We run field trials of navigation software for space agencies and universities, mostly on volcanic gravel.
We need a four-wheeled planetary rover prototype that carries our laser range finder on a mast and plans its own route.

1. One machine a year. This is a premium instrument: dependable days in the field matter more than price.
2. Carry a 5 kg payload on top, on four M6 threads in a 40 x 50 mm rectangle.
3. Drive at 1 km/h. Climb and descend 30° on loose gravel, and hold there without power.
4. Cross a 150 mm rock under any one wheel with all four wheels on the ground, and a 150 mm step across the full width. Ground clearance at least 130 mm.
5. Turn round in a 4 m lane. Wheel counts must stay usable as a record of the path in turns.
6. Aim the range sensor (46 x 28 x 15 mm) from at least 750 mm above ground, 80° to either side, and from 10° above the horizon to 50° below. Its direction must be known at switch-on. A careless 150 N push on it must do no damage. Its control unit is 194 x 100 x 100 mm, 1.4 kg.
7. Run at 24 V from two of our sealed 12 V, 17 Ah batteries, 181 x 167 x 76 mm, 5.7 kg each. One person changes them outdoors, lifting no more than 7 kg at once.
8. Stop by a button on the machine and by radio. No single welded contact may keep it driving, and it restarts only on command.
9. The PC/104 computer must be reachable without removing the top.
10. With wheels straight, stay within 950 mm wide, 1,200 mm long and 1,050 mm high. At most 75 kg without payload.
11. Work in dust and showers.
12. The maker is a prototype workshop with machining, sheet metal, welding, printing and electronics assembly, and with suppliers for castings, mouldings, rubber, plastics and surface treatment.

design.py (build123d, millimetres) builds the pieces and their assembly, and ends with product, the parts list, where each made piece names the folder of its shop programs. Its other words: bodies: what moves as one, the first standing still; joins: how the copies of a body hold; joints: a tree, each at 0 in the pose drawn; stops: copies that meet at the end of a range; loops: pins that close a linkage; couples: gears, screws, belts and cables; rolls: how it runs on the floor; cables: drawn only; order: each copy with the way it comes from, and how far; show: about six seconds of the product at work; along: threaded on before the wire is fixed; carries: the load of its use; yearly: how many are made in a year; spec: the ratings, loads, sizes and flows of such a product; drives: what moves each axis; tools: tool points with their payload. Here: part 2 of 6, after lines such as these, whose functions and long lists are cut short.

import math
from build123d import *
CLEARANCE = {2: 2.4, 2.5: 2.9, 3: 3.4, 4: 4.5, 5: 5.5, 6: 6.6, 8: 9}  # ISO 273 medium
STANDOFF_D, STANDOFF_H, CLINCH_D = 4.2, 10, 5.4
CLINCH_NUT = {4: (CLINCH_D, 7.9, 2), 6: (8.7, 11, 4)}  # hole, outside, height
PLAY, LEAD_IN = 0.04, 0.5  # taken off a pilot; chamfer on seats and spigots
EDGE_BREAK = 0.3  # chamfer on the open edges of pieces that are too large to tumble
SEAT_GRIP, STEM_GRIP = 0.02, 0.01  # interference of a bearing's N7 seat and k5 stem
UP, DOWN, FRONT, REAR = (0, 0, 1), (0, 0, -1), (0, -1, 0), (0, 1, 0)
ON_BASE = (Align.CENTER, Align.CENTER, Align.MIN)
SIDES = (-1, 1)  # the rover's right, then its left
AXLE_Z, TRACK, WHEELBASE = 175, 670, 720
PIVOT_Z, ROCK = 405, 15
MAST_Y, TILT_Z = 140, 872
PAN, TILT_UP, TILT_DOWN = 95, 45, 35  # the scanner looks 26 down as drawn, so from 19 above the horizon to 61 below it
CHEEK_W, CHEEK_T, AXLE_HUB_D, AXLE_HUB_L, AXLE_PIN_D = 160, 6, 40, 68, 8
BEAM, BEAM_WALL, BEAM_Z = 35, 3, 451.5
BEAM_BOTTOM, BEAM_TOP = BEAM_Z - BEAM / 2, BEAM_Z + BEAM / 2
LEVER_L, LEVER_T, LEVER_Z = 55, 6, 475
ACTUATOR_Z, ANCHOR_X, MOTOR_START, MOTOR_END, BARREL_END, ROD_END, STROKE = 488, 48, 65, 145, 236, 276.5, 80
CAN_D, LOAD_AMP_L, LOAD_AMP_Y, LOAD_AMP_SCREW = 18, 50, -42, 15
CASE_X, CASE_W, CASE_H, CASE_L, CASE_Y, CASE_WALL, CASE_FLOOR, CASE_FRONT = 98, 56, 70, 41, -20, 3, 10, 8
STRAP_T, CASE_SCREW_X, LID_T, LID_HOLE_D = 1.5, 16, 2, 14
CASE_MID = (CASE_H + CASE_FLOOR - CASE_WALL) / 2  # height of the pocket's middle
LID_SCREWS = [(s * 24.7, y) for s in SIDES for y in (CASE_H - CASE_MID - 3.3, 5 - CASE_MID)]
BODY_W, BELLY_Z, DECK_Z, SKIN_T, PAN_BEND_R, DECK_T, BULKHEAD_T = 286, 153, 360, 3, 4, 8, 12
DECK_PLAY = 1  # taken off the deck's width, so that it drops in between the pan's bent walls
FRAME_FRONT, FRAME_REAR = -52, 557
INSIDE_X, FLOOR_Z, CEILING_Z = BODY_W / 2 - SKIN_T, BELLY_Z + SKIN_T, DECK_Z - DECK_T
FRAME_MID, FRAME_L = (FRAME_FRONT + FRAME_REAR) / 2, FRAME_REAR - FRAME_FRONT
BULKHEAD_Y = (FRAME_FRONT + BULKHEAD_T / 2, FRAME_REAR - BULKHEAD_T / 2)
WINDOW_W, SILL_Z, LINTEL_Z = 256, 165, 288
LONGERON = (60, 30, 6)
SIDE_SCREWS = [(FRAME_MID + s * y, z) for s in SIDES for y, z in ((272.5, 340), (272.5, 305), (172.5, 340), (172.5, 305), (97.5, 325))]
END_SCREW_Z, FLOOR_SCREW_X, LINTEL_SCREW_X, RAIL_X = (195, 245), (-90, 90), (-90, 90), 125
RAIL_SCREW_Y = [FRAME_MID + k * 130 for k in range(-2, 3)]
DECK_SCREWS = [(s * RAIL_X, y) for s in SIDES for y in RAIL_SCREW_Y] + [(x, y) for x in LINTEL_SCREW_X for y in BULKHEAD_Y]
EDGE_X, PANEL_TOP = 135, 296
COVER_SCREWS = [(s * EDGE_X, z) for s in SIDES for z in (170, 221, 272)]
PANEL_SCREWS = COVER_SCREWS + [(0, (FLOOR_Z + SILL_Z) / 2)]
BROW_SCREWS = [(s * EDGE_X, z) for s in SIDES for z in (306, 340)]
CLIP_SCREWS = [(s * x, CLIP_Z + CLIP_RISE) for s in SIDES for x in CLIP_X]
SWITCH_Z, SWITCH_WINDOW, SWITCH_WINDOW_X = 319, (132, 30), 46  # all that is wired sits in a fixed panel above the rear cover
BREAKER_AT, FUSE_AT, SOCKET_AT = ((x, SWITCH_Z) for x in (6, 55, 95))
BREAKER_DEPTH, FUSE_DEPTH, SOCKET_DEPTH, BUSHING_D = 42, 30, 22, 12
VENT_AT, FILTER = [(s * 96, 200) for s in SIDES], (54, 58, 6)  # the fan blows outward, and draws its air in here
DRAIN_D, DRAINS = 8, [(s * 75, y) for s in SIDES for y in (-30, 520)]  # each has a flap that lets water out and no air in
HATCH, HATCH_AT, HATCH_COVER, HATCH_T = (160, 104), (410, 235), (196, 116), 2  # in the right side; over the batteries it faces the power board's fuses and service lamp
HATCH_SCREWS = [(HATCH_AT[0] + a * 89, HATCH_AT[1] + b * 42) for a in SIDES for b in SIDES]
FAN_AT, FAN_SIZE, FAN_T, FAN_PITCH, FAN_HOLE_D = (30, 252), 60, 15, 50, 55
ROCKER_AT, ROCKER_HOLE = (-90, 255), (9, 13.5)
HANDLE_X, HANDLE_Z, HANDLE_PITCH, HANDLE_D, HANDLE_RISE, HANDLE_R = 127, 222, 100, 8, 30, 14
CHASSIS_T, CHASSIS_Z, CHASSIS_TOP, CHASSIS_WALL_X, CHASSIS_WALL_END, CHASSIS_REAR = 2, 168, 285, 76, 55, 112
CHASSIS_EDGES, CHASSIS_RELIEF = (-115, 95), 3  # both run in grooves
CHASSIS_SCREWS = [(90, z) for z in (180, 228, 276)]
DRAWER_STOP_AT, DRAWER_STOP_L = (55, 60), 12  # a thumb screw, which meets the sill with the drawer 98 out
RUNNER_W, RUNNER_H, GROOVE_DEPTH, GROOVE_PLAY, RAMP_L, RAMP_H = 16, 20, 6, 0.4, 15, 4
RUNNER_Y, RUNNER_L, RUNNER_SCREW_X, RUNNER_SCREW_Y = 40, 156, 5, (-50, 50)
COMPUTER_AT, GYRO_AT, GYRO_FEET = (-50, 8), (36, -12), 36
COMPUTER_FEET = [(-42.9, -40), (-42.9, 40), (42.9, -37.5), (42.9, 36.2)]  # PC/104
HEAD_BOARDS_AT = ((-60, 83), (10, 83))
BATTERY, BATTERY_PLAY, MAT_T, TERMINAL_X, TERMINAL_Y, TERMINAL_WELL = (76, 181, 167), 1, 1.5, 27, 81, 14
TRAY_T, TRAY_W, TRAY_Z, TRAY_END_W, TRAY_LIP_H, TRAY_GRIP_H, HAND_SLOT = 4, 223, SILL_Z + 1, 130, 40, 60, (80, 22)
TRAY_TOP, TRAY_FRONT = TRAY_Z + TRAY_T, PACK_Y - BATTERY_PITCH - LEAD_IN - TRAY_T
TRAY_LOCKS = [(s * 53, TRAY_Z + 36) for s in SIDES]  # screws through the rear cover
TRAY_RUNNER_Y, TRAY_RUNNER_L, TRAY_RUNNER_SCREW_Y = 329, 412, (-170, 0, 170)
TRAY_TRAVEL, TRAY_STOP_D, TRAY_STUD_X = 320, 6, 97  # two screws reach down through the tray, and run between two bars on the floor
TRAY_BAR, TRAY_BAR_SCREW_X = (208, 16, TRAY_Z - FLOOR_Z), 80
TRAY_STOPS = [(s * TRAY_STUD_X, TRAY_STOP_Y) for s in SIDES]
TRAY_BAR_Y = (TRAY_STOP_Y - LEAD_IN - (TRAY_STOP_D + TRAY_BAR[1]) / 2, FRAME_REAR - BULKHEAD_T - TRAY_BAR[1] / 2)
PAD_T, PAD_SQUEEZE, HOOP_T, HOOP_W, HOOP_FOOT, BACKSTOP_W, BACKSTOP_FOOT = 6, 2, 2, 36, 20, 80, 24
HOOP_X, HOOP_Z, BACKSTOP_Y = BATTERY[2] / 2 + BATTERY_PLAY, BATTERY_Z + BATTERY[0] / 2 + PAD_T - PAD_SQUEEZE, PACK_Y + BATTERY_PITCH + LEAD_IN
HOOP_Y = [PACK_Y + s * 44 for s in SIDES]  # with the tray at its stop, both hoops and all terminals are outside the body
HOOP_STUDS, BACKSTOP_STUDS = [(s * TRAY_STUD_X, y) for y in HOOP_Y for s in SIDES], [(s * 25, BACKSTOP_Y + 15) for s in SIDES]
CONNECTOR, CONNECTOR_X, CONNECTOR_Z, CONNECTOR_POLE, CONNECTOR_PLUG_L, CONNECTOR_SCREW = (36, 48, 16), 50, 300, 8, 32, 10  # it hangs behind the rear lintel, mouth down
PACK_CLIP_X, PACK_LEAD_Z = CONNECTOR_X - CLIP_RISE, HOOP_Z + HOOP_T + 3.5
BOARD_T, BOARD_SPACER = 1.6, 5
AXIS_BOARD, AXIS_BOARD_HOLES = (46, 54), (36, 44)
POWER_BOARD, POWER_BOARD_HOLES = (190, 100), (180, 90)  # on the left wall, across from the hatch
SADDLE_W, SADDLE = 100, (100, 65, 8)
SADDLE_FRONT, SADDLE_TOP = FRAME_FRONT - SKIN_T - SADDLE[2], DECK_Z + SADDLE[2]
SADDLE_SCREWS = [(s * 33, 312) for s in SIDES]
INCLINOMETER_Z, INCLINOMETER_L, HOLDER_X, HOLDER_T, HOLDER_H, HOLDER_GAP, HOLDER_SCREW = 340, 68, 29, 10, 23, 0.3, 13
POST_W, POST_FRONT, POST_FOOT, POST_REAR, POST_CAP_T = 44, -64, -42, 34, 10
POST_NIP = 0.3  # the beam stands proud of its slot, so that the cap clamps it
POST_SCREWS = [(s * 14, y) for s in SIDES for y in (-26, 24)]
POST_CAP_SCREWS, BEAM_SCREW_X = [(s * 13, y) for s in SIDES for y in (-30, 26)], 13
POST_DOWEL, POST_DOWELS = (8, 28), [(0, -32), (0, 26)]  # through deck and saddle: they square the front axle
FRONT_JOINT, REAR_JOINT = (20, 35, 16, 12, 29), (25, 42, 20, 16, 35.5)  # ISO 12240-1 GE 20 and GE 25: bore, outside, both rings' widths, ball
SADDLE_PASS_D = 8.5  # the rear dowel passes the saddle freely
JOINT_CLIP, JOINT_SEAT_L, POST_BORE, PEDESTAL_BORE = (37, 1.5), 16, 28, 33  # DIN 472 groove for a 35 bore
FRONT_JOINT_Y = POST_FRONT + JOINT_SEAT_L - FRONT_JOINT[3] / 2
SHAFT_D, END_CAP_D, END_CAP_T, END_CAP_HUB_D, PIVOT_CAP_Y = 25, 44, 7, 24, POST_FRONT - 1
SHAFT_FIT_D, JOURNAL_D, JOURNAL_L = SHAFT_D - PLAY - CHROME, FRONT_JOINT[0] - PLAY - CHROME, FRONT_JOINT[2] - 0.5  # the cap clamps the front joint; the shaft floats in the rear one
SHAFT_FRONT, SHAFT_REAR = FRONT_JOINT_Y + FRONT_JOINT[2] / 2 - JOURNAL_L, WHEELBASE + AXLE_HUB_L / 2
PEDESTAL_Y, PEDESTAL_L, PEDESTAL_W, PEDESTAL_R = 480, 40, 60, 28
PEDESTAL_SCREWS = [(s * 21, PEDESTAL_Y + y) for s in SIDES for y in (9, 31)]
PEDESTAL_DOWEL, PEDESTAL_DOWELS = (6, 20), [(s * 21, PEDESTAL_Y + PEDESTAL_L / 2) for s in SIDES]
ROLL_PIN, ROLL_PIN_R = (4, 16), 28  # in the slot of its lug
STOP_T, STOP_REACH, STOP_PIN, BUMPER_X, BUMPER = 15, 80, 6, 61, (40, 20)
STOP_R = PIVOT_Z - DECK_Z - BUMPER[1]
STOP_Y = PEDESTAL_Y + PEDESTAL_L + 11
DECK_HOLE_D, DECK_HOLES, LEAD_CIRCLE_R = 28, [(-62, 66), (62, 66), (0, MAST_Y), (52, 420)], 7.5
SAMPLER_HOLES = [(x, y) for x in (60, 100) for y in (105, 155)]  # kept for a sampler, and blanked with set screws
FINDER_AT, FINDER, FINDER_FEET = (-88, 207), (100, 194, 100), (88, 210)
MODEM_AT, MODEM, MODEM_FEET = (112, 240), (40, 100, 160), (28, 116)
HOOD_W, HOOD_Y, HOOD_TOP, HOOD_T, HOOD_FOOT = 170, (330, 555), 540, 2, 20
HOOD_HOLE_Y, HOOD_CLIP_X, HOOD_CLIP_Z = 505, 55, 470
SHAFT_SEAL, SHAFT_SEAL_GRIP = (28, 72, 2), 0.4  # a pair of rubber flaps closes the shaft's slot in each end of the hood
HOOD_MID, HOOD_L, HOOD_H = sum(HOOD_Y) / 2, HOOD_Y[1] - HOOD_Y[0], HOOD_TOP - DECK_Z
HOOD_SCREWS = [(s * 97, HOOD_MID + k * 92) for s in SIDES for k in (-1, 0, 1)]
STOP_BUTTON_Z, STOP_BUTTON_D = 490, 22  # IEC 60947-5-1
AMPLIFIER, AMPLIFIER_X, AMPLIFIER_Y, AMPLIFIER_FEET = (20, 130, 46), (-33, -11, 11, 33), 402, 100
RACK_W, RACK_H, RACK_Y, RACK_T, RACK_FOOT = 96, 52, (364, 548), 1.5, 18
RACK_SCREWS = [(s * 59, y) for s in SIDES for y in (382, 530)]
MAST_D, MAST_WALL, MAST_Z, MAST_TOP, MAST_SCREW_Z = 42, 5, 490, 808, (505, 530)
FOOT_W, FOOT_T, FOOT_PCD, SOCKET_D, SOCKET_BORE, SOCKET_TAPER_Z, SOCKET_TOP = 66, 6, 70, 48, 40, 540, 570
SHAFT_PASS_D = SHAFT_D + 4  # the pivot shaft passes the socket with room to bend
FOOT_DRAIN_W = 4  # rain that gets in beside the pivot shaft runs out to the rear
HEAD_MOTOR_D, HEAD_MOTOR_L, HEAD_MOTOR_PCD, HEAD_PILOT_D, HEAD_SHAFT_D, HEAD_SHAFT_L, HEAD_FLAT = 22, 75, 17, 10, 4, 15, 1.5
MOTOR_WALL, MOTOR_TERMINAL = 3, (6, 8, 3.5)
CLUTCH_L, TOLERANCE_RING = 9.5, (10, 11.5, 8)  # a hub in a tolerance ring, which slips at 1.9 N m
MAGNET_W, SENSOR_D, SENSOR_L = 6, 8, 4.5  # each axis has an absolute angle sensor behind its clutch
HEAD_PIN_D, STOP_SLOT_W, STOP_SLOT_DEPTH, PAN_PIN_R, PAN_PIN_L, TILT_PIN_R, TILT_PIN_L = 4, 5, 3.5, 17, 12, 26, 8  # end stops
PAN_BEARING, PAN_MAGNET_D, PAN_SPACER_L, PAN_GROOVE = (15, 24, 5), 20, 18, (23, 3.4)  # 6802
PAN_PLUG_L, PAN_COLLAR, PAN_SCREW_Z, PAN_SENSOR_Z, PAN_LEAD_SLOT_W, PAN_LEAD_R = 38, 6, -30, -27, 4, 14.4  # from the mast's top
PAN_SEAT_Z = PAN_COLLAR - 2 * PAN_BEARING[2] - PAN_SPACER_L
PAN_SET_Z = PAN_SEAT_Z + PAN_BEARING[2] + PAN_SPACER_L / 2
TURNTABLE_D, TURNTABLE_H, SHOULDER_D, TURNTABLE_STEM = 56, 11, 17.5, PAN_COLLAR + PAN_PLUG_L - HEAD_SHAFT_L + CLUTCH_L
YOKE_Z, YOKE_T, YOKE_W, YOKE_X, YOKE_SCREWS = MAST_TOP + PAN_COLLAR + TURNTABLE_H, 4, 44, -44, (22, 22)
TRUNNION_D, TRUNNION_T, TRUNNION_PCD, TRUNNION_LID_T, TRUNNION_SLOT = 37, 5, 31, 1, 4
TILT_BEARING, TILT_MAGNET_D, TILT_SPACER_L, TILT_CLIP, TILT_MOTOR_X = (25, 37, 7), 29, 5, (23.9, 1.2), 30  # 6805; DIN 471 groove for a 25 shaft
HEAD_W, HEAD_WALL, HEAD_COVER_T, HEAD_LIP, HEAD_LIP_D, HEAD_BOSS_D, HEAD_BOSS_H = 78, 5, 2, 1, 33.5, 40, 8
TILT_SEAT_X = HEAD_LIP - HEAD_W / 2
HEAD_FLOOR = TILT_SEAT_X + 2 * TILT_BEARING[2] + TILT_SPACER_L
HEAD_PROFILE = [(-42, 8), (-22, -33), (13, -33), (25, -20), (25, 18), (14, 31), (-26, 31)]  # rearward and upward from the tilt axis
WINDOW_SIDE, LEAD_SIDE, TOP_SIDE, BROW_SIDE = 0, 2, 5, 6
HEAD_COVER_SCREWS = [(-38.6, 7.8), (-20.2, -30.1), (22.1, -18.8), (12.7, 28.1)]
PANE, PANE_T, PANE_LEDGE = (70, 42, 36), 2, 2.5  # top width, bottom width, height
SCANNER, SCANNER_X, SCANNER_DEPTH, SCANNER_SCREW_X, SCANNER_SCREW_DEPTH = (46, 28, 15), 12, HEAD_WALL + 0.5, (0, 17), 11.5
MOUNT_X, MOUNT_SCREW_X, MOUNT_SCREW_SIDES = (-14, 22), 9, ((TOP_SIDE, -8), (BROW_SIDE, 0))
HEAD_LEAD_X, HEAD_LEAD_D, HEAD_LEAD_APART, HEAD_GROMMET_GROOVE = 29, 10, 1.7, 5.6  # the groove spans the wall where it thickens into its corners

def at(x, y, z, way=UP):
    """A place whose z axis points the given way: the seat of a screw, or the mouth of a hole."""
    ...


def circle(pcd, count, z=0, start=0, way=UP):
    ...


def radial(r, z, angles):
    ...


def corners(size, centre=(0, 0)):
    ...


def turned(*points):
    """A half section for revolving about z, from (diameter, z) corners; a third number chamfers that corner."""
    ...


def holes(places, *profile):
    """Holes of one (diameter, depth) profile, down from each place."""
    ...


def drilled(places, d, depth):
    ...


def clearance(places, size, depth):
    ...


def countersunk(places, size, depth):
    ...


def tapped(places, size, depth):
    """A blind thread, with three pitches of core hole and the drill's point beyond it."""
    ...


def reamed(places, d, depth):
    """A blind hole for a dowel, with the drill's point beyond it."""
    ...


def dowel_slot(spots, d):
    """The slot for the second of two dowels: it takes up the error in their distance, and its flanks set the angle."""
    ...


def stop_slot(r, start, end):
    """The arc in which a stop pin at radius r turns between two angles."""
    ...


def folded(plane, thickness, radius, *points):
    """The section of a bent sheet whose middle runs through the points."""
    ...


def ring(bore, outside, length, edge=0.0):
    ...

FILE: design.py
def make_driver_lid():
    with BuildPart() as part:
        with BuildSketch():
            with Locations((0, CASE_H / 2 - CASE_MID)):
                RectangleRounded(CASE_W, CASE_H, 3)
            Circle(LID_HOLE_D / 2, mode=Mode.SUBTRACT)
        extrude(amount=LID_T)
        clearance([at(x, y, LID_T) for x, y in LID_SCREWS], 2.5, LID_T)
    return part.part


def make_driver_strap():
    y, z = BEAM / 2 + 0.3 + STRAP_T / 2, STRAP_T / 2
    with BuildPart() as part:
        extrude(folded(Plane.YZ, STRAP_T, STRAP_T, (-y, 2 - BEAM), (-y, z), (y, z), (y, 2 - BEAM)), CASE_W / 2 - 2, both=True)
        clearance([at(s * CASE_SCREW_X, 0, STRAP_T) for s in SIDES], 4, STRAP_T)
    return part.part


# ================================================================ centre post and rear pivot

JOINT_GROOVE = (JOINT_SEAT_L - FRONT_JOINT[3] - JOINT_CLIP[1] - 0.1, JOINT_SEAT_L - FRONT_JOINT[3])


def make_centre_post():
    """The origin is on the pivot axis, under the middle of the beam."""
    foot, top, slot = SADDLE_TOP - PIVOT_Z, BEAM_TOP - POST_NIP - PIVOT_Z, BEAM_BOTTOM - PIVOT_Z
    seat, (near, far) = FRONT_JOINT[1] - SEAT_GRIP, JOINT_GROOVE
    with BuildPart() as part:
        with Locations((0, POST_FOOT, foot)):
            Box(POST_W, POST_REAR - POST_FOOT, top - foot, align=(Align.CENTER, Align.MIN, Align.MIN))
        with BuildSketch(Plane.XZ.offset(-POST_FOOT)):
            Circle(POST_W / 2)
            Rectangle(POST_W, top, align=(Align.CENTER, Align.MIN))
        extrude(amount=POST_FOOT - POST_FRONT)
        with Locations((0, 0, slot)):
            Box(POST_W, BEAM + 0.2, BEAM, align=ON_BASE, mode=Mode.SUBTRACT)
        holes([at(0, POST_FRONT, 0, FRONT)], (seat + 2 * LEAD_IN, 0), (seat, LEAD_IN), (seat, near), (JOINT_CLIP[0], near), (JOINT_CLIP[0], far), (seat, far),
              (seat, JOINT_SEAT_L), (POST_BORE, JOINT_SEAT_L), (POST_BORE, POST_REAR - POST_FRONT))
        reamed([at(x, y, foot, DOWN) for x, y in POST_DOWELS], POST_DOWEL[0], POST_DOWEL[1] - DECK_T - SADDLE[2] + 2)
        tapped([at(x, y, foot, DOWN) for x, y in POST_SCREWS], 8, 16)
        tapped([at(x, y, top) for x, y in POST_CAP_SCREWS], 5, 14)
        tapped([at(s * BEAM_SCREW_X, 0, slot) for s in SIDES], 5, 12)
    return part.part


def make_post_cap():
    with BuildPart() as part:
        with BuildSketch() as plan:
            with Locations((0, -LEVER_L)):
                Rectangle(POST_W, POST_REAR + LEVER_L, align=(Align.CENTER, Align.MIN))
                SlotCenterToCenter(2 * ANCHOR_X, 20)
            fillet([v for v in plan.vertices() if abs(abs(v.X) - POST_W / 2) < 0.01 and -LEVER_L < v.Y < 0], 12)
        extrude(amount=POST_CAP_T)
        countersunk([at(x, y, POST_CAP_T) for x, y in POST_CAP_SCREWS + [(s * BEAM_SCREW_X, 0) for s in SIDES]], 5, POST_CAP_T)
        drilled([at(s * ANCHOR_X, -LEVER_L, POST_CAP_T) for s in SIDES], 8, POST_CAP_T)
    return part.part


def make_saddle():
    """An extruded angle; the origin is on its outer corner."""
    length, drop, wall = SADDLE
    with BuildPart() as part:
        with BuildSketch(Plane.YZ):
            Polygon((0, 0), (0, -drop), (wall, -drop), (wall, -wall), (length, -wall), (length, 0), align=None)
        extrude(amount=SADDLE_W / 2, both=True)
        clearance([at(x, y - SADDLE_FRONT, 0) for x, y in POST_SCREWS], 8, wall)
        for (x, y), d in zip(POST_DOWELS, (POST_DOWEL[0], SADDLE_PASS_D)):
            drilled([at(x, y - SADDLE_FRONT, 0)], d, wall)
        clearance([at(x, 0, z - SADDLE_TOP, FRONT) for x, z in SADDLE_SCREWS], 6, wall)
        drilled([at(x, 0, z - SADDLE_TOP, FRONT) for x, z in corners((2 * HOLDER_X, 2 * HOLDER_SCREW), (0, INCLINOMETER_Z))], 3, wall)
    return part.part


def make_inclinometer_clamp():
    with BuildPart() as part:
        with BuildSketch(Plane.XY.offset(-HOLDER_T / 2)) as side:
            Rectangle(2 * HOLDER_SCREW + 9, HOLDER_H, align=(Align.CENTER, Align.MIN))
            fillet(side.vertices().group_by(Axis.Y)[-1], 1.5)
            with Locations((0, -HOLDER_GAP)):
                SlotOverall(2 * CAN_D, CAN_D, rotation=90, mode=Mode.SUBTRACT)
        extrude(amount=HOLDER_T)
        clearance([at(s * HOLDER_SCREW, HOLDER_H, 0, REAR) for s in SIDES], 3, HOLDER_H)
    return part.part


def make_pivot_shaft():
    length, d = SHAFT_REAR - SHAFT_FRONT, SHAFT_FIT_D
    with BuildPart() as part:
        revolve(turned((0, 0), (JOURNAL_D, 0, 1), (JOURNAL_D, JOURNAL_L), (d, JOURNAL_L, LEAD_IN), (d, length, LEAD_IN), (0, length)), Axis.Z)
        tapped([at(0, 0, 0, DOWN)], 6, 15)
        drilled(radial(SHAFT_D / 2, WHEELBASE - SHAFT_FRONT, [0]), AXLE_PIN_D, SHAFT_D)
        drilled(radial(SHAFT_D / 2, STOP_Y - SHAFT_FRONT, [90]), STOP_PIN, SHAFT_D)
    return part.part


END_CAP_HUB_L = FRONT_JOINT_Y - FRONT_JOINT[2] / 2 - PIVOT_CAP_Y


def make_pivot_cap():
    with BuildPart() as part:
        revolve(turned((CLEARANCE[6], -END_CAP_HUB_L), (END_CAP_HUB_D, -END_CAP_HUB_L, 0.3), (END_CAP_HUB_D, 0), (END_CAP_D, 0, 0.3), (END_CAP_D, END_CAP_T, 1),
                       (CLEARANCE[6], END_CAP_T)), Axis.Z)
    return part.part


def make_pedestal():
    """Stands along z; the origin is on the pivot axis, in its front face."""
    foot, seat = DECK_Z - PIVOT_Z, REAR_JOINT[1] - SEAT_GRIP
    with BuildPart() as part:
        with BuildSketch():
            with BuildLine():
                head = CenterArc((0, 0), PEDESTAL_R, 20, 140)
                Polyline(head @ 1, (-PEDESTAL_W / 2, -15), (-PEDESTAL_W / 2, foot), (PEDESTAL_W / 2, foot), (PEDESTAL_W / 2, -15), head @ 0)
            make_face()
        extrude(amount=PEDESTAL_L)
        holes([at(0, 0, PEDESTAL_L)], (seat + 2 * LEAD_IN, 0), (seat, LEAD_IN), (seat, JOINT_SEAT_L), (PEDESTAL_BORE, JOINT_SEAT_L), (PEDESTAL_BORE, PEDESTAL_L))
        tapped([at(x, foot, y - PEDESTAL_Y, FRONT) for x, y in PEDESTAL_SCREWS], 6, 14)
        reamed([at(x, foot, y - PEDESTAL_Y, FRONT) for x, y in PEDESTAL_DOWELS], PEDESTAL_DOWEL[0], PEDESTAL_DOWEL[1] - DECK_T + 2)
        reamed([at(0, -ROLL_PIN_R, 0, DOWN)], ROLL_PIN[0], ROLL_PIN[1] / 2 + 1)
    return part.part


def make_stop_lever():
    """Its flanks lie flat on a bumper at either end of the rock."""
    peak = STOP_R / math.cos(math.radians(ROCK))
    tip = peak - STOP_REACH * math.tan(math.radians(ROCK))
    with BuildPart() as part:
        with BuildSketch(Plane.XY.offset(-STOP_T / 2)) as side:
            Polygon((0, -peak), (STOP_REACH, -tip), (STOP_REACH, tip), (0, peak), (-STOP_REACH, tip), (-STOP_REACH, -tip), align=None)
            fillet(side.vertices().filter_by(lambda v: abs(v.X) < 1), STOP_R)
            fillet(side.vertices().filter_by(lambda v: abs(v.X) > STOP_REACH - 1), 3)
            Circle(SHAFT_D / 2, mode=Mode.SUBTRACT)
        extrude(amount=STOP_T)
        drilled(radial(STOP_R, 0, [90]), STOP_PIN, 2 * STOP_R)
    return part.part


# ================================================================ body

POWER_BOARD_FEET = corners(POWER_BOARD_HOLES, HATCH_AT) + [HATCH_AT]
RUNNERS = [Pos(x + s * LEAD_IN, RUNNER_Y, 0) * Rot(0, 0, 90 - s * 90) for s, x in zip(SIDES, CHASSIS_EDGES)]
TRAY_RUNNERS = [Pos(s * (TRAY_W / 2 + LEAD_IN), TRAY_RUNNER_Y, 0) * Rot(0, 0, 90 - s * 90) for s in SIDES]
RUNNER_SCREWS = [tuple((place * Pos(RUNNER_SCREW_X, y)).position)[:2] for places, ys in ((RUNNERS, RUNNER_SCREW_Y), (TRAY_RUNNERS, TRAY_RUNNER_SCREW_Y))
                 for place in places for y in ys] + [(s * TRAY_BAR_SCREW_X, y) for y in TRAY_BAR_Y for s in SIDES]
PAN_SIDE_SCREWS = SIDE_SCREWS + [(y, z) for y in BULKHEAD_Y for z in END_SCREW_Z]


def bent_pan():
    """Floor and sides as they leave the brake; the origin is on the underside, under the front axle."""
    x, z = INSIDE_X + SKIN_T / 2, SKIN_T / 2
    with BuildPart() as part:
        extrude(folded(Plane.XZ.offset(-FRAME_REAR), SKIN_T, PAN_BEND_R, (-x, DECK_Z - BELLY_Z), (-x, z), (x, z), (x, DECK_Z - BELLY_Z)), FRAME_L, dir=FRONT)
        clearance([at(s * BODY_W / 2, y, z - BELLY_Z, (s, 0, 0)) for s in SIDES for y, z in PAN_SIDE_SCREWS], 4, SKIN_T)
        clearance([at(x, y, SKIN_T) for x, y in [(x, y) for x in FLOOR_SCREW_X for y in BULKHEAD_Y] + RUNNER_SCREWS], 4, SKIN_T)
        drilled([at(x, y, SKIN_T) for x, y in DRAINS], DRAIN_D, SKIN_T)
        with BuildSketch(Plane.YZ.offset(-BODY_W / 2)):
            with Locations((HATCH_AT[0], HATCH_AT[1] - BELLY_Z)):
                RectangleRounded(*HATCH, 10)
        extrude(amount=SKIN_T, mode=Mode.SUBTRACT)
        drilled([at(-BODY_W / 2, y, z - BELLY_Z, (-1, 0, 0)) for y, z in HATCH_SCREWS], CLINCH_D, SKIN_T)
        drilled([at(BODY_W / 2, y, z - BELLY_Z, (1, 0, 0)) for y, z in POWER_BOARD_FEET], STANDOFF_D, SKIN_T)
    return part.part


def make_body_pan():
    with BuildPart() as part:
        add(bent_pan())
        walls = part.faces().filter_by(Plane.YZ).sort_by(Axis.X)
        right, left, floor = walls[0], walls[-1], part.faces().sort_by(Axis.Z)[0]
        rims = [edge for wall in (right, left) for edge in wall.outer_wire().edges().sort_by(Axis.Z)[1:]]
        hatch = right.inner_wires().sort_by(SortBy.LENGTH)[-1]
        chamfer([*rims, *floor.outer_wire().edges().filter_by(Axis.X), *hatch.edges()], EDGE_BREAK)
    return part.part


def make_hatch_cover():
    with BuildPart() as part:
        with BuildSketch():
            with Locations(HATCH_AT):
                RectangleRounded(*HATCH_COVER, 6)
        extrude(amount=HATCH_T)
        clearance([at(y, z, HATCH_T) for y, z in HATCH_SCREWS], 4, HATCH_T)
    return part.part


def bulkhead(face_screws):
    """A frame that lies flat; the origin is on the ground, so y is the height."""
    middle = BULKHEAD_T / 2
    with BuildPart() as part:
        with BuildSketch() as frame:
            with Locations((0, FLOOR_Z)):
                Rectangle(2 * INSIDE_X, CEILING_Z - FLOOR_Z, align=(Align.CENTER, Align.MIN))
            chamfer(frame.vertices().group_by(Axis.Y)[0], 5)
            with Locations((0, (SILL_Z + LINTEL_Z) / 2)):
                RectangleRounded(WINDOW_W, LINTEL_Z - SILL_Z, 6, mode=Mode.SUBTRACT)
        extrude(amount=BULKHEAD_T)
        drilled([at(x, z, BULKHEAD_T) for x, z in face_screws], 4, BULKHEAD_T)
        drilled([at(s * INSIDE_X, z, middle, (s, 0, 0)) for s in SIDES for z in END_SCREW_Z], 4, INSIDE_X - WINDOW_W / 2)
        drilled([at(x, FLOOR_Z, middle, FRONT) for x in FLOOR_SCREW_X], 4, SILL_Z - FLOOR_Z)
        tapped([at(x, CEILING_Z, middle, REAR) for x in LINTEL_SCREW_X], 5, 12)
    return part.part


def make_front_bulkhead():
    with BuildPart() as part:
        add(bulkhead(PANEL_SCREWS + BROW_SCREWS + CLIP_SCREWS))
        drilled([at(x, z, BULKHEAD_T) for x, z in SADDLE_SCREWS], 6, BULKHEAD_T)
    return part.part


def make_rear_bulkhead():
    with BuildPart() as part:
        add(bulkhead(COVER_SCREWS + BROW_SCREWS))
        with BuildSketch():
            with Locations((SWITCH_WINDOW_X, SWITCH_Z)):
                RectangleRounded(*SWITCH_WINDOW, 6)
        extrude(amount=BULKHEAD_T, mode=Mode.SUBTRACT)
        drilled([at(s * CONNECTOR_SCREW - CONNECTOR_X, CONNECTOR_Z, BULKHEAD_T) for s in SIDES], 3, BULKHEAD_T)
    return part.part


def make_longeron():
    """An extruded angle along y; the origin is in the middle of its outer corner."""
    drop, width, wall = LONGERON
    with BuildPart() as part:
        with BuildSketch(Plane.XZ):
            Polygon((0, 0), (0, -drop), (wall, -drop), (wall, -wall), (width, -wall), (width, 0), align=None)
        extrude(amount=FRAME_L / 2 - BULKHEAD_T, both=True)
        drilled([at(0, y - FRAME_MID, z - CEILING_Z, (-1, 0, 0)) for y, z in SIDE_SCREWS], 4, wall)
        drilled([at(INSIDE_X - RAIL_X, y - FRAME_MID, 0) for y in RAIL_SCREW_Y], 5, wall)
    return part.part


UNIT_SCREWS = corners(FINDER_FEET, FINDER_AT) + corners(MODEM_FEET, MODEM_AT)
DECK_DOWELS = [(POST_DOWELS, POST_DOWEL[0]), (PEDESTAL_DOWELS, PEDESTAL_DOWEL[0])]


def make_deck():
    with BuildPart() as part:
        with Locations((0, FRAME_MID, 0)):
            Box(2 * INSIDE_X - DECK_PLAY, FRAME_L, DECK_T, align=ON_BASE)
        chamfer(part.edges().group_by(Axis.Z)[-1], EDGE_BREAK)
        on_deck = lambda spots: [at(x, y, DECK_T) for x, y in spots]
        countersunk(on_deck(DECK_SCREWS), 5, DECK_T)
        clearance(on_deck(POST_SCREWS), 8, DECK_T)
        clearance(on_deck(PEDESTAL_SCREWS), 6, DECK_T)
        for spots, d in DECK_DOWELS:
            drilled(on_deck(spots[:1]), d, DECK_T)
            extrude(dowel_slot(spots, d), DECK_T, mode=Mode.SUBTRACT)
        drilled([Pos(0, MAST_Y) * place for place in circle(FOOT_PCD, 4, DECK_T, 45)], 6, DECK_T)
        drilled(on_deck(SAMPLER_HOLES), 6, DECK_T)
        drilled(on_deck([(s * BUMPER_X, STOP_Y) for s in SIDES]), 8, DECK_T)
        drilled(on_deck(HOOD_SCREWS + UNIT_SCREWS), 4, DECK_T)
        drilled(on_deck(DECK_HOLES), DECK_HOLE_D, DECK_T)
    return part.part


def make_brow():
    with BuildPart() as part:
        with BuildSketch():
            with Locations((0, (PANEL_TOP + 1 + DECK_Z) / 2)):
                RectangleRounded(BODY_W, DECK_Z - PANEL_TOP - 1, 1.5)
        extrude(amount=SKIN_T)
        clearance([at(x, z, SKIN_T) for x, z in BROW_SCREWS + CLIP_SCREWS], 4, SKIN_T)
        clearance([at(x, z, SKIN_T) for x, z in SADDLE_SCREWS], 6, SKIN_T)
    return part.part


HANDLE_FEET, FAN_SCREWS = corners((2 * HANDLE_X, HANDLE_PITCH), (0, HANDLE_Z)), corners((FAN_PITCH, FAN_PITCH), FAN_AT)


def make_front_panel():
    with BuildPart() as part:
        with BuildSketch():
            with Locations((0, (BELLY_Z + PANEL_TOP) / 2)):
                RectangleRounded(BODY_W, PANEL_TOP - BELLY_Z, 1.5)
            with Locations(FAN_AT):
                Circle(FAN_HOLE_D / 2, mode=Mode.SUBTRACT)
            with Locations(ROCKER_AT):
                Rectangle(*ROCKER_HOLE, mode=Mode.SUBTRACT)
        extrude(amount=SKIN_T)
        clearance([at(x, z, SKIN_T) for x, z in PANEL_SCREWS + CHASSIS_SCREWS], 4, SKIN_T)
        clearance([at(x, z, SKIN_T) for x, z in FAN_SCREWS], 3, SKIN_T)
        countersunk([at(x, z, 0, DOWN) for x, z in HANDLE_FEET], 3, SKIN_T)
    return part.part


def make_handle():
    with BuildPart() as part:
        with BuildLine(Plane.XZ) as path:
            FilletPolyline((-HANDLE_PITCH / 2, 0), (-HANDLE_PITCH / 2, HANDLE_RISE), (HANDLE_PITCH / 2, HANDLE_RISE), (HANDLE_PITCH / 2, 0), radius=HANDLE_R)
        with BuildSketch():
            with Locations((-HANDLE_PITCH / 2, 0)):
                Circle(HANDLE_D / 2)
        sweep(path=path.wire())
        tapped([at(s * HANDLE_PITCH / 2, 0, 0, DOWN) for s in SIDES], 3, 7)
    return part.part


def make_switch_panel():
    with BuildPart() as part:
        with BuildSketch():
            with Locations((0, (PANEL_TOP + 1 + DECK_Z) / 2)):
                RectangleRounded(BODY_W, DECK_Z - PANEL_TOP - 1, 1.5)
            with Locations(BREAKER_AT, SOCKET_AT, FUSE_AT):
                Circle(BUSHING_D / 2 + 0.15, mode=Mode.SUBTRACT)
        extrude(amount=SKIN_T)
        clearance([at(x, z, SKIN_T) for x, z in BROW_SCREWS], 4, SKIN_T)
    return part.part


def make_rear_cover():
    with BuildPart() as part:
        with BuildSketch():
            with Locations((0, (BELLY_Z + PANEL_TOP) / 2)):
                RectangleRounded(BODY_W, PANEL_TOP - BELLY_Z, 1.5)
            with Locations(*VENT_AT):
                with GridLocations(1, 10, 1, 6):
                    SlotOverall(50, 4, mode=Mode.SUBTRACT)  # air inlet
        extrude(amount=SKIN_T)
        clearance([at(x, z, SKIN_T) for x, z in COVER_SCREWS + TRAY_LOCKS], 4, SKIN_T)
    return part.part


TRAY_SCREWS = [(COMPUTER_AT[0] + x, COMPUTER_AT[1] + y) for x, y in COMPUTER_FEET] + [(GYRO_AT[0], GYRO_AT[1] + s * GYRO_FEET / 2) for s in SIDES]
HEAD_BOARD_FEET = [foot for centre in HEAD_BOARDS_AT for foot in corners(AXIS_BOARD_HOLES, centre)]


def make_drawer_chassis():
    """A tray, a wall and a flange for the front panel; the origin is on its underside, under the front axle."""
    half, wall, start, flange, (right, left) = CHASSIS_T / 2, CHASSIS_WALL_X + CHASSIS_T / 2, FRAME_FRONT + 8, 5, CHASSIS_EDGES
    bend, tab = CHASSIS_WALL_X - CHASSIS_T, CHASSIS_WALL_END + CHASSIS_RELIEF
    with BuildPart() as part:
        extrude(folded(Plane.XZ.offset(-CHASSIS_WALL_END), CHASSIS_T, CHASSIS_T, (right, half), (wall, half), (wall, CHASSIS_TOP - CHASSIS_Z)), CHASSIS_WALL_END - start, dir=FRONT)
        extrude(folded(Plane.XY.offset(flange), CHASSIS_T, CHASSIS_T, (wall, start), (wall, FRAME_FRONT + half), (100, FRAME_FRONT + half)), CHASSIS_TOP - CHASSIS_Z - flange, dir=UP)
        with BuildSketch() as tail:
            Polygon((right, CHASSIS_WALL_END), (bend, CHASSIS_WALL_END), (bend, tab), (left, tab), (left, CHASSIS_REAR), (right, CHASSIS_REAR), align=None)
            chamfer(tail.vertices().group_by(Axis.Y)[-1], RAMP_H)
        extrude(amount=CHASSIS_T)
        drilled([at(x, FRAME_FRONT, z - CHASSIS_Z, FRONT) for x, z in CHASSIS_SCREWS] + [at(*DRAWER_STOP_AT, CHASSIS_T)], CLINCH_D, CHASSIS_T)
        clearance([at(x, y, CHASSIS_T) for x, y in TRAY_SCREWS], 3, CHASSIS_T)
        drilled([at(x, y, CHASSIS_T) for x, y in HEAD_BOARD_FEET], STANDOFF_D, CHASSIS_T)
    return part.part


def runner(length, underside, thickness, screws_at):
    """A grooved bar with flared mouths; the origin is on the floor, under the middle of the groove's back."""
    low, end = underside - FLOOR_Z, length / 2
    high = low + thickness + GROOVE_PLAY
    with BuildPart() as part:
        with Locations((-GROOVE_DEPTH, 0, 0)):
            Box(RUNNER_W, length, RUNNER_H, align=(Align.MIN, Align.CENTER, Align.MIN))
        with BuildSketch(Plane.YZ):
            Polygon((-end, low - RAMP_H), (RAMP_L - end, low), (end - RAMP_L, low), (end, low - RAMP_H),
                    (end, high + RAMP_H), (end - RAMP_L, high), (RAMP_L - end, high), (-end, high + RAMP_H), align=None)
        extrude(amount=-GROOVE_DEPTH, mode=Mode.SUBTRACT)
        drilled([at(RUNNER_SCREW_X, y, RUNNER_H) for y in screws_at], 4, RUNNER_H)
    return part.part


def make_runner():
    return runner(RUNNER_L, CHASSIS_Z, CHASSIS_T, RUNNER_SCREW_Y)


def make_battery_runner():
    return runner(TRAY_RUNNER_L, TRAY_Z, TRAY_T, TRAY_RUNNER_SCREW_Y)


def make_tray_bar():
    """The tray glides on it, and its stop screws meet it."""
    with BuildPart() as part:
        Box(*TRAY_BAR, align=ON_BASE)
        drilled([at(s * TRAY_BAR_SCREW_X, 0, TRAY_BAR[2]) for s in SIDES], 4, TRAY_BAR[2])
    return part.part


def make_battery_tray():
    """A lip in front and a grip behind; its narrow tail passes between the rear motors. The origin is on its underside, under the front axle."""
    half, x, shoulder = TRAY_T / 2, TRAY_W / 2, HOOP_Y[1] + HOOP_W / 2
    front, rear = TRAY_FRONT + 2 * TRAY_T + 1, FRAME_REAR - 2 * TRAY_T - 1
    with BuildPart() as part:
        extrude(folded(Plane.YZ, TRAY_T, TRAY_T, (TRAY_FRONT + half, TRAY_LIP_H), (TRAY_FRONT + half, half), (FRAME_REAR - half, half), (FRAME_REAR - half, TRAY_GRIP_H)),
                TRAY_END_W / 2, both=True)
        with BuildSketch():
            Polygon((0, front), (x - RAMP_H, front), (x, front + RAMP_L), (x, shoulder), (HOOP_X, shoulder + RAMP_L), (HOOP_X, rear), (0, rear), align=None)
            mirror(about=Plane.YZ)
        extrude(amount=TRAY_T)
        with BuildSketch(Plane.XZ.offset(-FRAME_REAR)):
            with Locations((0, TRAY_LOCKS[0][1] - TRAY_Z)):
                SlotOverall(*HAND_SLOT)
        extrude(amount=TRAY_T, mode=Mode.SUBTRACT)
        drilled([at(x, FRAME_REAR, z - TRAY_Z, REAR) for x, z in TRAY_LOCKS], CLINCH_D, TRAY_T)
        drilled([at(x, y, TRAY_T) for x, y in HOOP_STUDS + BACKSTOP_STUDS], 4, TRAY_T)
        drilled([at(x, y, TRAY_T) for x, y in TRAY_STOPS], CLINCH_NUT[TRAY_STOP_D][0], TRAY_T)
    return part.part

def pad(length, thickness):
    with BuildPart() as part:
        with BuildSketch():
            RectangleRounded(BATTERY[2] - 2 * TERMINAL_WELL, length, 3)
        extrude(amount=thickness)
    return part.part


def make_battery_mat():
    return pad(BATTERY[1] - 10, MAT_T)


def make_battery_pad():
    return pad(HOOP_W, PAD_T)


def make_battery_hoop():
    x, z, foot, toe = HOOP_X + HOOP_T / 2, HOOP_Z - TRAY_TOP + HOOP_T / 2, HOOP_T / 2, HOOP_X + HOOP_FOOT
    with BuildPart() as part:
        extrude(folded(Plane.XZ, HOOP_T, HOOP_T, (-toe, foot), (-x, foot), (-x, z), (x, z), (x, foot), (toe, foot)), HOOP_W / 2, both=True)
        clearance([at(s * TRAY_STUD_X, 0, HOOP_T) for s in SIDES], 4, HOOP_T)
        drilled([at(PACK_CLIP_X, 0, z + HOOP_T / 2)], 4, HOOP_T)
    return part.part


def make_battery_backstop():
    half = HOOP_T / 2
    with BuildPart() as part:
        extrude(folded(Plane.YZ, HOOP_T, HOOP_T, (half, TRAY_LIP_H), (half, half), (BACKSTOP_FOOT, half)), BACKSTOP_W / 2, both=True)
        clearance([at(x, y - BACKSTOP_Y, HOOP_T) for x, y in BACKSTOP_STUDS], 4, HOOP_T)
    return part.part


def board(size, radius, feet):
    with BuildPart() as part:
        with BuildSketch():
            RectangleRounded(*size, radius)
        extrude(amount=BOARD_T)
        drilled([at(x, y, BOARD_T) for x, y in feet], 3.2, BOARD_T)
    return part.part


def make_axis_board():
    return board(AXIS_BOARD, 7, corners(AXIS_BOARD_HOLES))


def make_power_board():
    return board(POWER_BOARD, 3, corners(POWER_BOARD_HOLES) + [(0, 0)])


# ================================================================ hood

AMPLIFIER_SCREWS = [(x, AMPLIFIER_Y + s * AMPLIFIER_FEET / 2) for x in AMPLIFIER_X for s in SIDES]


def make_hood():
    """Front, top and rear; the origin is on the deck, in its middle."""
    y, z = HOOD_L / 2 - HOOD_T / 2, HOOD_H - HOOD_T / 2
    with BuildPart() as part:
        extrude(folded(Plane.YZ, HOOD_T, HOOD_T, (-y, 0), (-y, z), (y, z), (y, 0)), HOOD_W / 2 - HOOD_T, both=True)
        with BuildSketch(Plane.XZ):
            SlotCenterToCenter(2 * (PIVOT_Z - DECK_Z), SHAFT_D + 4, rotation=90)
        extrude(amount=HOOD_L, both=True, mode=Mode.SUBTRACT)
        drilled([at(x, HOOD_HOLE_Y - HOOD_MID, HOOD_H) for x in AMPLIFIER_X], LID_HOLE_D, HOOD_T)
        drilled([at(s * HOOD_CLIP_X, HOOD_L / 2, HOOD_CLIP_Z - DECK_Z, REAR) for s in SIDES], CLINCH_D, HOOD_T)
        clearance([at(x, y - HOOD_MID, HOOD_H) for x, y in AMPLIFIER_SCREWS], 3, HOOD_T)
        drilled([at(x, y - HOOD_MID, HOOD_H) for x, y in RACK_SCREWS], CLINCH_D, HOOD_T)
        drilled([at(0, HOOD_L / 2, STOP_BUTTON_Z - DECK_Z, REAR)], STOP_BUTTON_D + 0.3, HOOD_T)
    return part.part


def make_hood_side():
    x, z = HOOD_W / 2 - HOOD_T / 2, HOOD_T / 2
    with BuildPart() as part:
        extrude(folded(Plane.XZ, HOOD_T, HOOD_T, (x, HOOD_H), (x, z), (HOOD_W / 2 + HOOD_FOOT, z)), HOOD_L / 2, both=True)
        fillet(part.edges().filter_by(Axis.X).group_by(Axis.Z)[-1], 2 * HOOD_T)
        clearance([at(x, y - HOOD_MID, HOOD_T) for x, y in HOOD_SCREWS if x > 0], 4, HOOD_T)
    return part.part


def make_shaft_seal():
    """The origin is on the deck, under the shaft."""
    width, height, thickness = SHAFT_SEAL
    with BuildPart() as part:
        with BuildSketch(Plane.XY.offset(-thickness / 2)) as flap:
            Rectangle(width, height, align=(Align.MIN, Align.MIN))
            fillet(flap.vertices().sort_by_distance((width, height))[0], 6)
            with Locations((0, PIVOT_Z - DECK_Z)):
                Circle((SHAFT_D - SHAFT_SEAL_GRIP) / 2, mode=Mode.SUBTRACT)
        extrude(amount=thickness)
    return part.part


def make_rack_cover():
    x, z, foot, middle = RACK_W / 2 - RACK_T / 2, RACK_H - RACK_T / 2, RACK_T / 2, sum(RACK_Y) / 2
    with BuildPart() as part:
        extrude(folded(Plane.XZ, RACK_T, RACK_T, (-RACK_W / 2 - RACK_FOOT, foot), (-x, foot), (-x, z), (x, z), (x, foot), (RACK_W / 2 + RACK_FOOT, foot)),
                (RACK_Y[1] - RACK_Y[0]) / 2, both=True)
        with BuildSketch(Plane.YZ):
            with Locations((0, 34)):
                with GridLocations(14, 1, 11, 1):
                    SlotOverall(16, 5, rotation=90)
        extrude(amount=RACK_W, both=True, mode=Mode.SUBTRACT)
        clearance([at(x, y - middle, RACK_T) for x, y in RACK_SCREWS], 4, RACK_T)
    return part.part


# ================================================================ mast and head

SOCKET_Z, PAN_SCREW_ANGLES, PAN_SET_ANGLES = DECK_Z + FOOT_T, (270, 30, 150), (0, 180)


def make_mast_foot():
    with BuildPart() as part:
        with BuildSketch():
            RectangleRounded(FOOT_W, FOOT_W, 8)
            Circle(SOCKET_BORE / 2, mode=Mode.SUBTRACT)
            Rectangle(FOOT_DRAIN_W, FOOT_W, align=(Align.CENTER, Align.MIN), mode=Mode.SUBTRACT)
        extrude(amount=FOOT_T)
        clearance(circle(FOOT_PCD, 4, FOOT_T, 45), 6, FOOT_T)
    return part.part


def make_mast_socket():
    top, seat = SOCKET_TOP - SOCKET_Z, MAST_Z - SOCKET_Z
    with BuildPart() as part:
        revolve(turned((SOCKET_BORE, 0), (SOCKET_D, 0), (SOCKET_D, SOCKET_TAPER_Z - SOCKET_Z), (MAST_D + 3, top), (MAST_D + 0.2, top, LEAD_IN),
                       (MAST_D + 0.2, seat), (SOCKET_BORE, seat)), Axis.Z)
        drilled(radial(SOCKET_D / 2, PIVOT_Z - SOCKET_Z, [90]), SHAFT_PASS_D, SOCKET_D)
        clearance([place for z in MAST_SCREW_Z for place in radial(SOCKET_D / 2, z - SOCKET_Z, (90, 270))], 4, 5)
    return part.part


def make_mast_tube():
    with BuildPart() as part:
        with BuildSketch():
            Circle(MAST_D / 2)
            Circle(MAST_D / 2 - MAST_WALL, mode=Mode.SUBTRACT)
        extrude(amount=MAST_TOP - MAST_Z)
        drilled([place for z in MAST_SCREW_Z for place in radial(MAST_D / 2, z - MAST_Z, (90, 270))], 4, MAST_WALL + 1)
        clearance(radial(MAST_D / 2, MAST_TOP + PAN_SCREW_Z - MAST_Z, PAN_SCREW_ANGLES), 3, MAST_WALL + 1)
    return part.part


PAN_PLUG_D, PAN_STOP_ARC, TILT_STOP_ARC = MAST_D - 2 * MAST_WALL - 0.3, (PAN_PIN_R, 90 - PAN, 90 + PAN), (TILT_PIN_R, 270 - TILT_DOWN, 270 + TILT_UP)


def make_pan_housing():
    seat, floor = PAN_BEARING[1] + 0.01, MOTOR_WALL - PAN_PLUG_L
    with BuildPart() as part:
        revolve(turned((HEAD_PILOT_D, -PAN_PLUG_L, 0.3), (PAN_PLUG_D, -PAN_PLUG_L, 1), (PAN_PLUG_D, 0), (MAST_D, 0), (MAST_D, PAN_COLLAR, LEAD_IN), (seat, PAN_COLLAR, LEAD_IN),
                       (seat, PAN_SEAT_Z), (HEAD_MOTOR_D, PAN_SEAT_Z), (HEAD_MOTOR_D, floor), (HEAD_PILOT_D, floor)), Axis.Z)
        with BuildSketch(Plane.XY.offset(PAN_COLLAR)):
            SlotArc(stop_slot(*PAN_STOP_ARC), STOP_SLOT_W)
        extrude(amount=-STOP_SLOT_DEPTH, mode=Mode.SUBTRACT)
        with BuildSketch(Plane.XY.offset(-PAN_PLUG_L)):
            SlotCenterPoint((0, PAN_LEAD_R + PAN_LEAD_SLOT_W), (0, PAN_LEAD_R), PAN_LEAD_SLOT_W)
        extrude(amount=PAN_PLUG_L + PAN_SENSOR_Z, mode=Mode.SUBTRACT)
        clearance(circle(HEAD_MOTOR_PCD, 3, floor, 90), 2, MOTOR_WALL)
        drilled(radial(PAN_PLUG_D / 2, PAN_SCREW_Z, PAN_SCREW_ANGLES) + radial(PAN_PLUG_D / 2, PAN_SET_Z, PAN_SET_ANGLES), 3, 6)
        drilled(radial(PAN_PLUG_D / 2, PAN_SENSOR_Z, [90]), SENSOR_D + 0.1, 7)
    return part.part


def make_pan_spacer():
    """Two set screws in its groove keep the turntable and its bearings in the housing."""
    outside, (root, width) = PAN_BEARING[1] - 0.2, PAN_GROOVE
    low, high = (PAN_SPACER_L - width) / 2, (PAN_SPACER_L + width) / 2
    with BuildPart() as part:
        revolve(turned((21, 0, 0.3), (outside, 0, 0.3), (outside, low), (root, low), (root, high), (outside, high), (outside, PAN_SPACER_L, 0.3), (21, PAN_SPACER_L, 0.3)), Axis.Z)
    return part.part


def make_pan_inner_spacer():
    return ring(PAN_BEARING[0] + 0.2, SHOULDER_D, PAN_SPACER_L, 0.3)


def make_clutch_hub():
    with BuildPart() as part:
        revolve(turned((0, 0), (TOLERANCE_RING[0], 0, 0.3), (TOLERANCE_RING[0], CLUTCH_L, LEAD_IN), (0, CLUTCH_L)), Axis.Z)
        with BuildSketch():
            Circle(HEAD_SHAFT_D / 2)
            split(bisect_by=Plane.YZ.offset(HEAD_FLAT), keep=Keep.BOTTOM)
        extrude(amount=CLUTCH_L, mode=Mode.SUBTRACT)
    return part.part


def make_turntable():
    stem, nose, seat, socket = PAN_BEARING[0] + STEM_GRIP, PAN_BEARING[0] - 0.06, PAN_SEAT_Z - PAN_COLLAR, CLUTCH_L + 0.5 - TURNTABLE_STEM
    with BuildPart() as part:
        revolve(turned((0, socket), (TOLERANCE_RING[1], socket), (TOLERANCE_RING[1], -TURNTABLE_STEM, 0.3), (nose, -TURNTABLE_STEM, LEAD_IN), (nose, seat - 1), (stem, seat),
                       (stem, 0), (SHOULDER_D, 0), (SHOULDER_D, 1), (MAST_D, 1), (TURNTABLE_D, 6), (TURNTABLE_D, TURNTABLE_H, LEAD_IN), (0, TURNTABLE_H)), Axis.Z)
        tapped([at(x, y, TURNTABLE_H) for x, y in corners(YOKE_SCREWS)], 3, 6)
        drilled([at(0, PAN_PIN_R, TURNTABLE_H)], HEAD_PIN_D, TURNTABLE_H)
    return part.part


def make_yoke():
    x, z, axis = YOKE_X + YOKE_T / 2, YOKE_T / 2, TILT_Z - YOKE_Z
    with BuildPart() as part:
        extrude(folded(Plane.XZ, YOKE_T, YOKE_T + 1, (17, z), (x, z), (x, axis)), YOKE_W / 2, both=True)
        with BuildSketch(Plane.YZ.offset(YOKE_X)):
            with Locations((0, axis)):
                Circle(YOKE_W / 2)
        extrude(amount=YOKE_T)
        outer = Location(Plane((YOKE_X, 0, axis), x_dir=FRONT, z_dir=(-1, 0, 0)))
        drilled([outer], TILT_BEARING[0] + 0.2, YOKE_T)
        drilled([outer * place for place in circle(TRUNNION_PCD, 4, 0, 45)], 2.5, YOKE_T)
        drilled([outer * Pos(0, -TILT_PIN_R)], HEAD_PIN_D, YOKE_T)
        countersunk([at(x, y, YOKE_T) for x, y in corners(YOKE_SCREWS)], 3, YOKE_T)
    return part.part


TRUNNION_BORE, TRUNNION_FLOOR = HEAD_MOTOR_D + 0.2, YOKE_X - TILT_MOTOR_X
TRUNNION_END = TRUNNION_FLOOR - MOTOR_WALL
TRUNNION_GROOVE = (YOKE_X - HEAD_FLOOR - MAGNET_W - TILT_CLIP[1] - 0.1, YOKE_X - HEAD_FLOOR - MAGNET_W)


def make_trunnion():
    """A hollow axle, with the tilt motor inside it; z runs outward from the yoke."""
    stem, nose, (far, near) = TILT_BEARING[0], TILT_BEARING[0] - 0.2, TRUNNION_GROOVE
    with BuildPart() as part:
        revolve(turned((HEAD_PILOT_D, TRUNNION_END), (nose, TRUNNION_END, LEAD_IN), (nose, far - 5), (stem, far - 3), (stem, far), (TILT_CLIP[0], far), (TILT_CLIP[0], near),
                       (stem, near), (stem, 0), (TRUNNION_D, 0), (TRUNNION_D, TRUNNION_T, 0.3), (TRUNNION_BORE, TRUNNION_T, LEAD_IN),
                       (TRUNNION_BORE, TRUNNION_FLOOR), (HEAD_PILOT_D, TRUNNION_FLOOR)), Axis.Z)
        with Locations((0, 0, TRUNNION_T)):
            Box(TRUNNION_D, TRUNNION_SLOT, TRUNNION_SLOT, align=(Align.MAX, Align.CENTER, Align.MAX), mode=Mode.SUBTRACT)  # for the motor's lead
        clearance(circle(TRUNNION_PCD, 4, TRUNNION_T, 45), 2.5, TRUNNION_T)
        clearance(circle(HEAD_MOTOR_PCD, 3, TRUNNION_FLOOR, 90), 2, MOTOR_WALL)
    return part.part


def make_trunnion_lid():
    with BuildPart() as part:
        Cylinder(TRUNNION_D / 2, TRUNNION_LID_T, align=ON_BASE)
        clearance(circle(TRUNNION_PCD, 4, TRUNNION_LID_T, 45), 2.5, TRUNNION_LID_T)
    return part.part


def make_tilt_spacer():
    return ring(HEAD_LIP_D, TILT_BEARING[1] - 0.2, TILT_SPACER_L, 0.3)


def facet(k, z=0):
    """A plane on the head's kth side: x along the tilt axis, y towards the side's first corner, z outward."""
    a, b = Vector(*HEAD_PROFILE[k]), Vector(*HEAD_PROFILE[(k + 1) % len(HEAD_PROFILE)])
    return Plane((a + b) / 2 + Vector(0, 0, z), x_dir=UP, z_dir=(b - a).cross(Vector(UP)))


def mount_screws(depth=0):
    return [Location(facet(side)) * Pos(s * MOUNT_SCREW_X, along, -depth) for side, along in MOUNT_SCREW_SIDES for s in SIDES]


def scanner_screws(y):
    return [at(x, y, -SCANNER_SCREW_DEPTH, FRONT) for x in SCANNER_SCREW_X]


SCANNER_PLACE = Location(facet(WINDOW_SIDE)) * Pos(0, 0, -SCANNER_DEPTH)


def head_outline():
    with BuildSketch() as outline:
        Polygon(*HEAD_PROFILE, align=None)
        fillet(outline.vertices(), 2)
    return outline.sketch


def pane_outline(grow):
    top, bottom, height = PANE
    with BuildSketch() as outline:
        Polygon((-bottom / 2, -height / 2), (bottom / 2, -height / 2), (top / 2, height / 2), (-top / 2, height / 2), align=None)
        if grow:
            offset(amount=grow, kind=Kind.INTERSECTION)
        fillet(outline.vertices(), 3.2 + max(grow, 0))
    return outline.sketch


def make_head_housing():
    """Lies on its closed wall, z along the tilt axis."""
    closed, mouth, seat, depth = -HEAD_W / 2, HEAD_W / 2 - HEAD_COVER_T, TILT_BEARING[1] - SEAT_GRIP, HEAD_FLOOR - TILT_SEAT_X
    with BuildPart() as part:
        extrude(Pos(0, 0, closed) * head_outline(), mouth - closed)
        with BuildSketch(Plane.XY.offset(HEAD_FLOOR)) as pocket:
            Polygon(*HEAD_PROFILE, align=None)
            offset(amount=-HEAD_WALL, kind=Kind.INTERSECTION)
            fillet(pocket.vertices(), 6.5)
        extrude(amount=HEAD_W, mode=Mode.SUBTRACT)
        holes([at(0, 0, HEAD_FLOOR)], (seat + 2 * LEAD_IN, 0), (seat, LEAD_IN), (seat, depth), (HEAD_LIP_D, depth), (HEAD_LIP_D, depth + HEAD_LIP))
        with BuildSketch(Plane.XY.offset(closed)):
            SlotArc(stop_slot(*TILT_STOP_ARC), STOP_SLOT_W)
        extrude(amount=STOP_SLOT_DEPTH, mode=Mode.SUBTRACT)
        tapped([at(x, y, mouth) for x, y in HEAD_COVER_SCREWS], 2.5, 6)
        extrude(facet(WINDOW_SIDE) * pane_outline(0.15), -PANE_T, mode=Mode.SUBTRACT)
        extrude(facet(WINDOW_SIDE) * pane_outline(-PANE_LEDGE), -SCANNER_DEPTH, mode=Mode.SUBTRACT)
        clearance(mount_screws(), 3, HEAD_WALL)
        drilled([Location(facet(LEAD_SIDE, HEAD_LEAD_X))], HEAD_LEAD_D, HEAD_WALL + 2)
    return part.part


COVER_BORE_L = TILT_MOTOR_X + HEAD_SHAFT_L + 0.5 - HEAD_W / 2 + HEAD_COVER_T


def make_head_cover():
    """Its boss holds the tilt motor's clutch."""
    with BuildPart() as part:
        extrude(head_outline(), HEAD_COVER_T)
        Cylinder(HEAD_BOSS_D / 2, HEAD_COVER_T + HEAD_BOSS_H, align=ON_BASE)
        holes([at(0, 0, 0, DOWN)], (TOLERANCE_RING[1] + 0.6, 0), (TOLERANCE_RING[1], 0.3), (TOLERANCE_RING[1], COVER_BORE_L))
        clearance([at(x, y, HEAD_COVER_T) for x, y in HEAD_COVER_SCREWS], 2.5, HEAD_COVER_T)
    return part.part
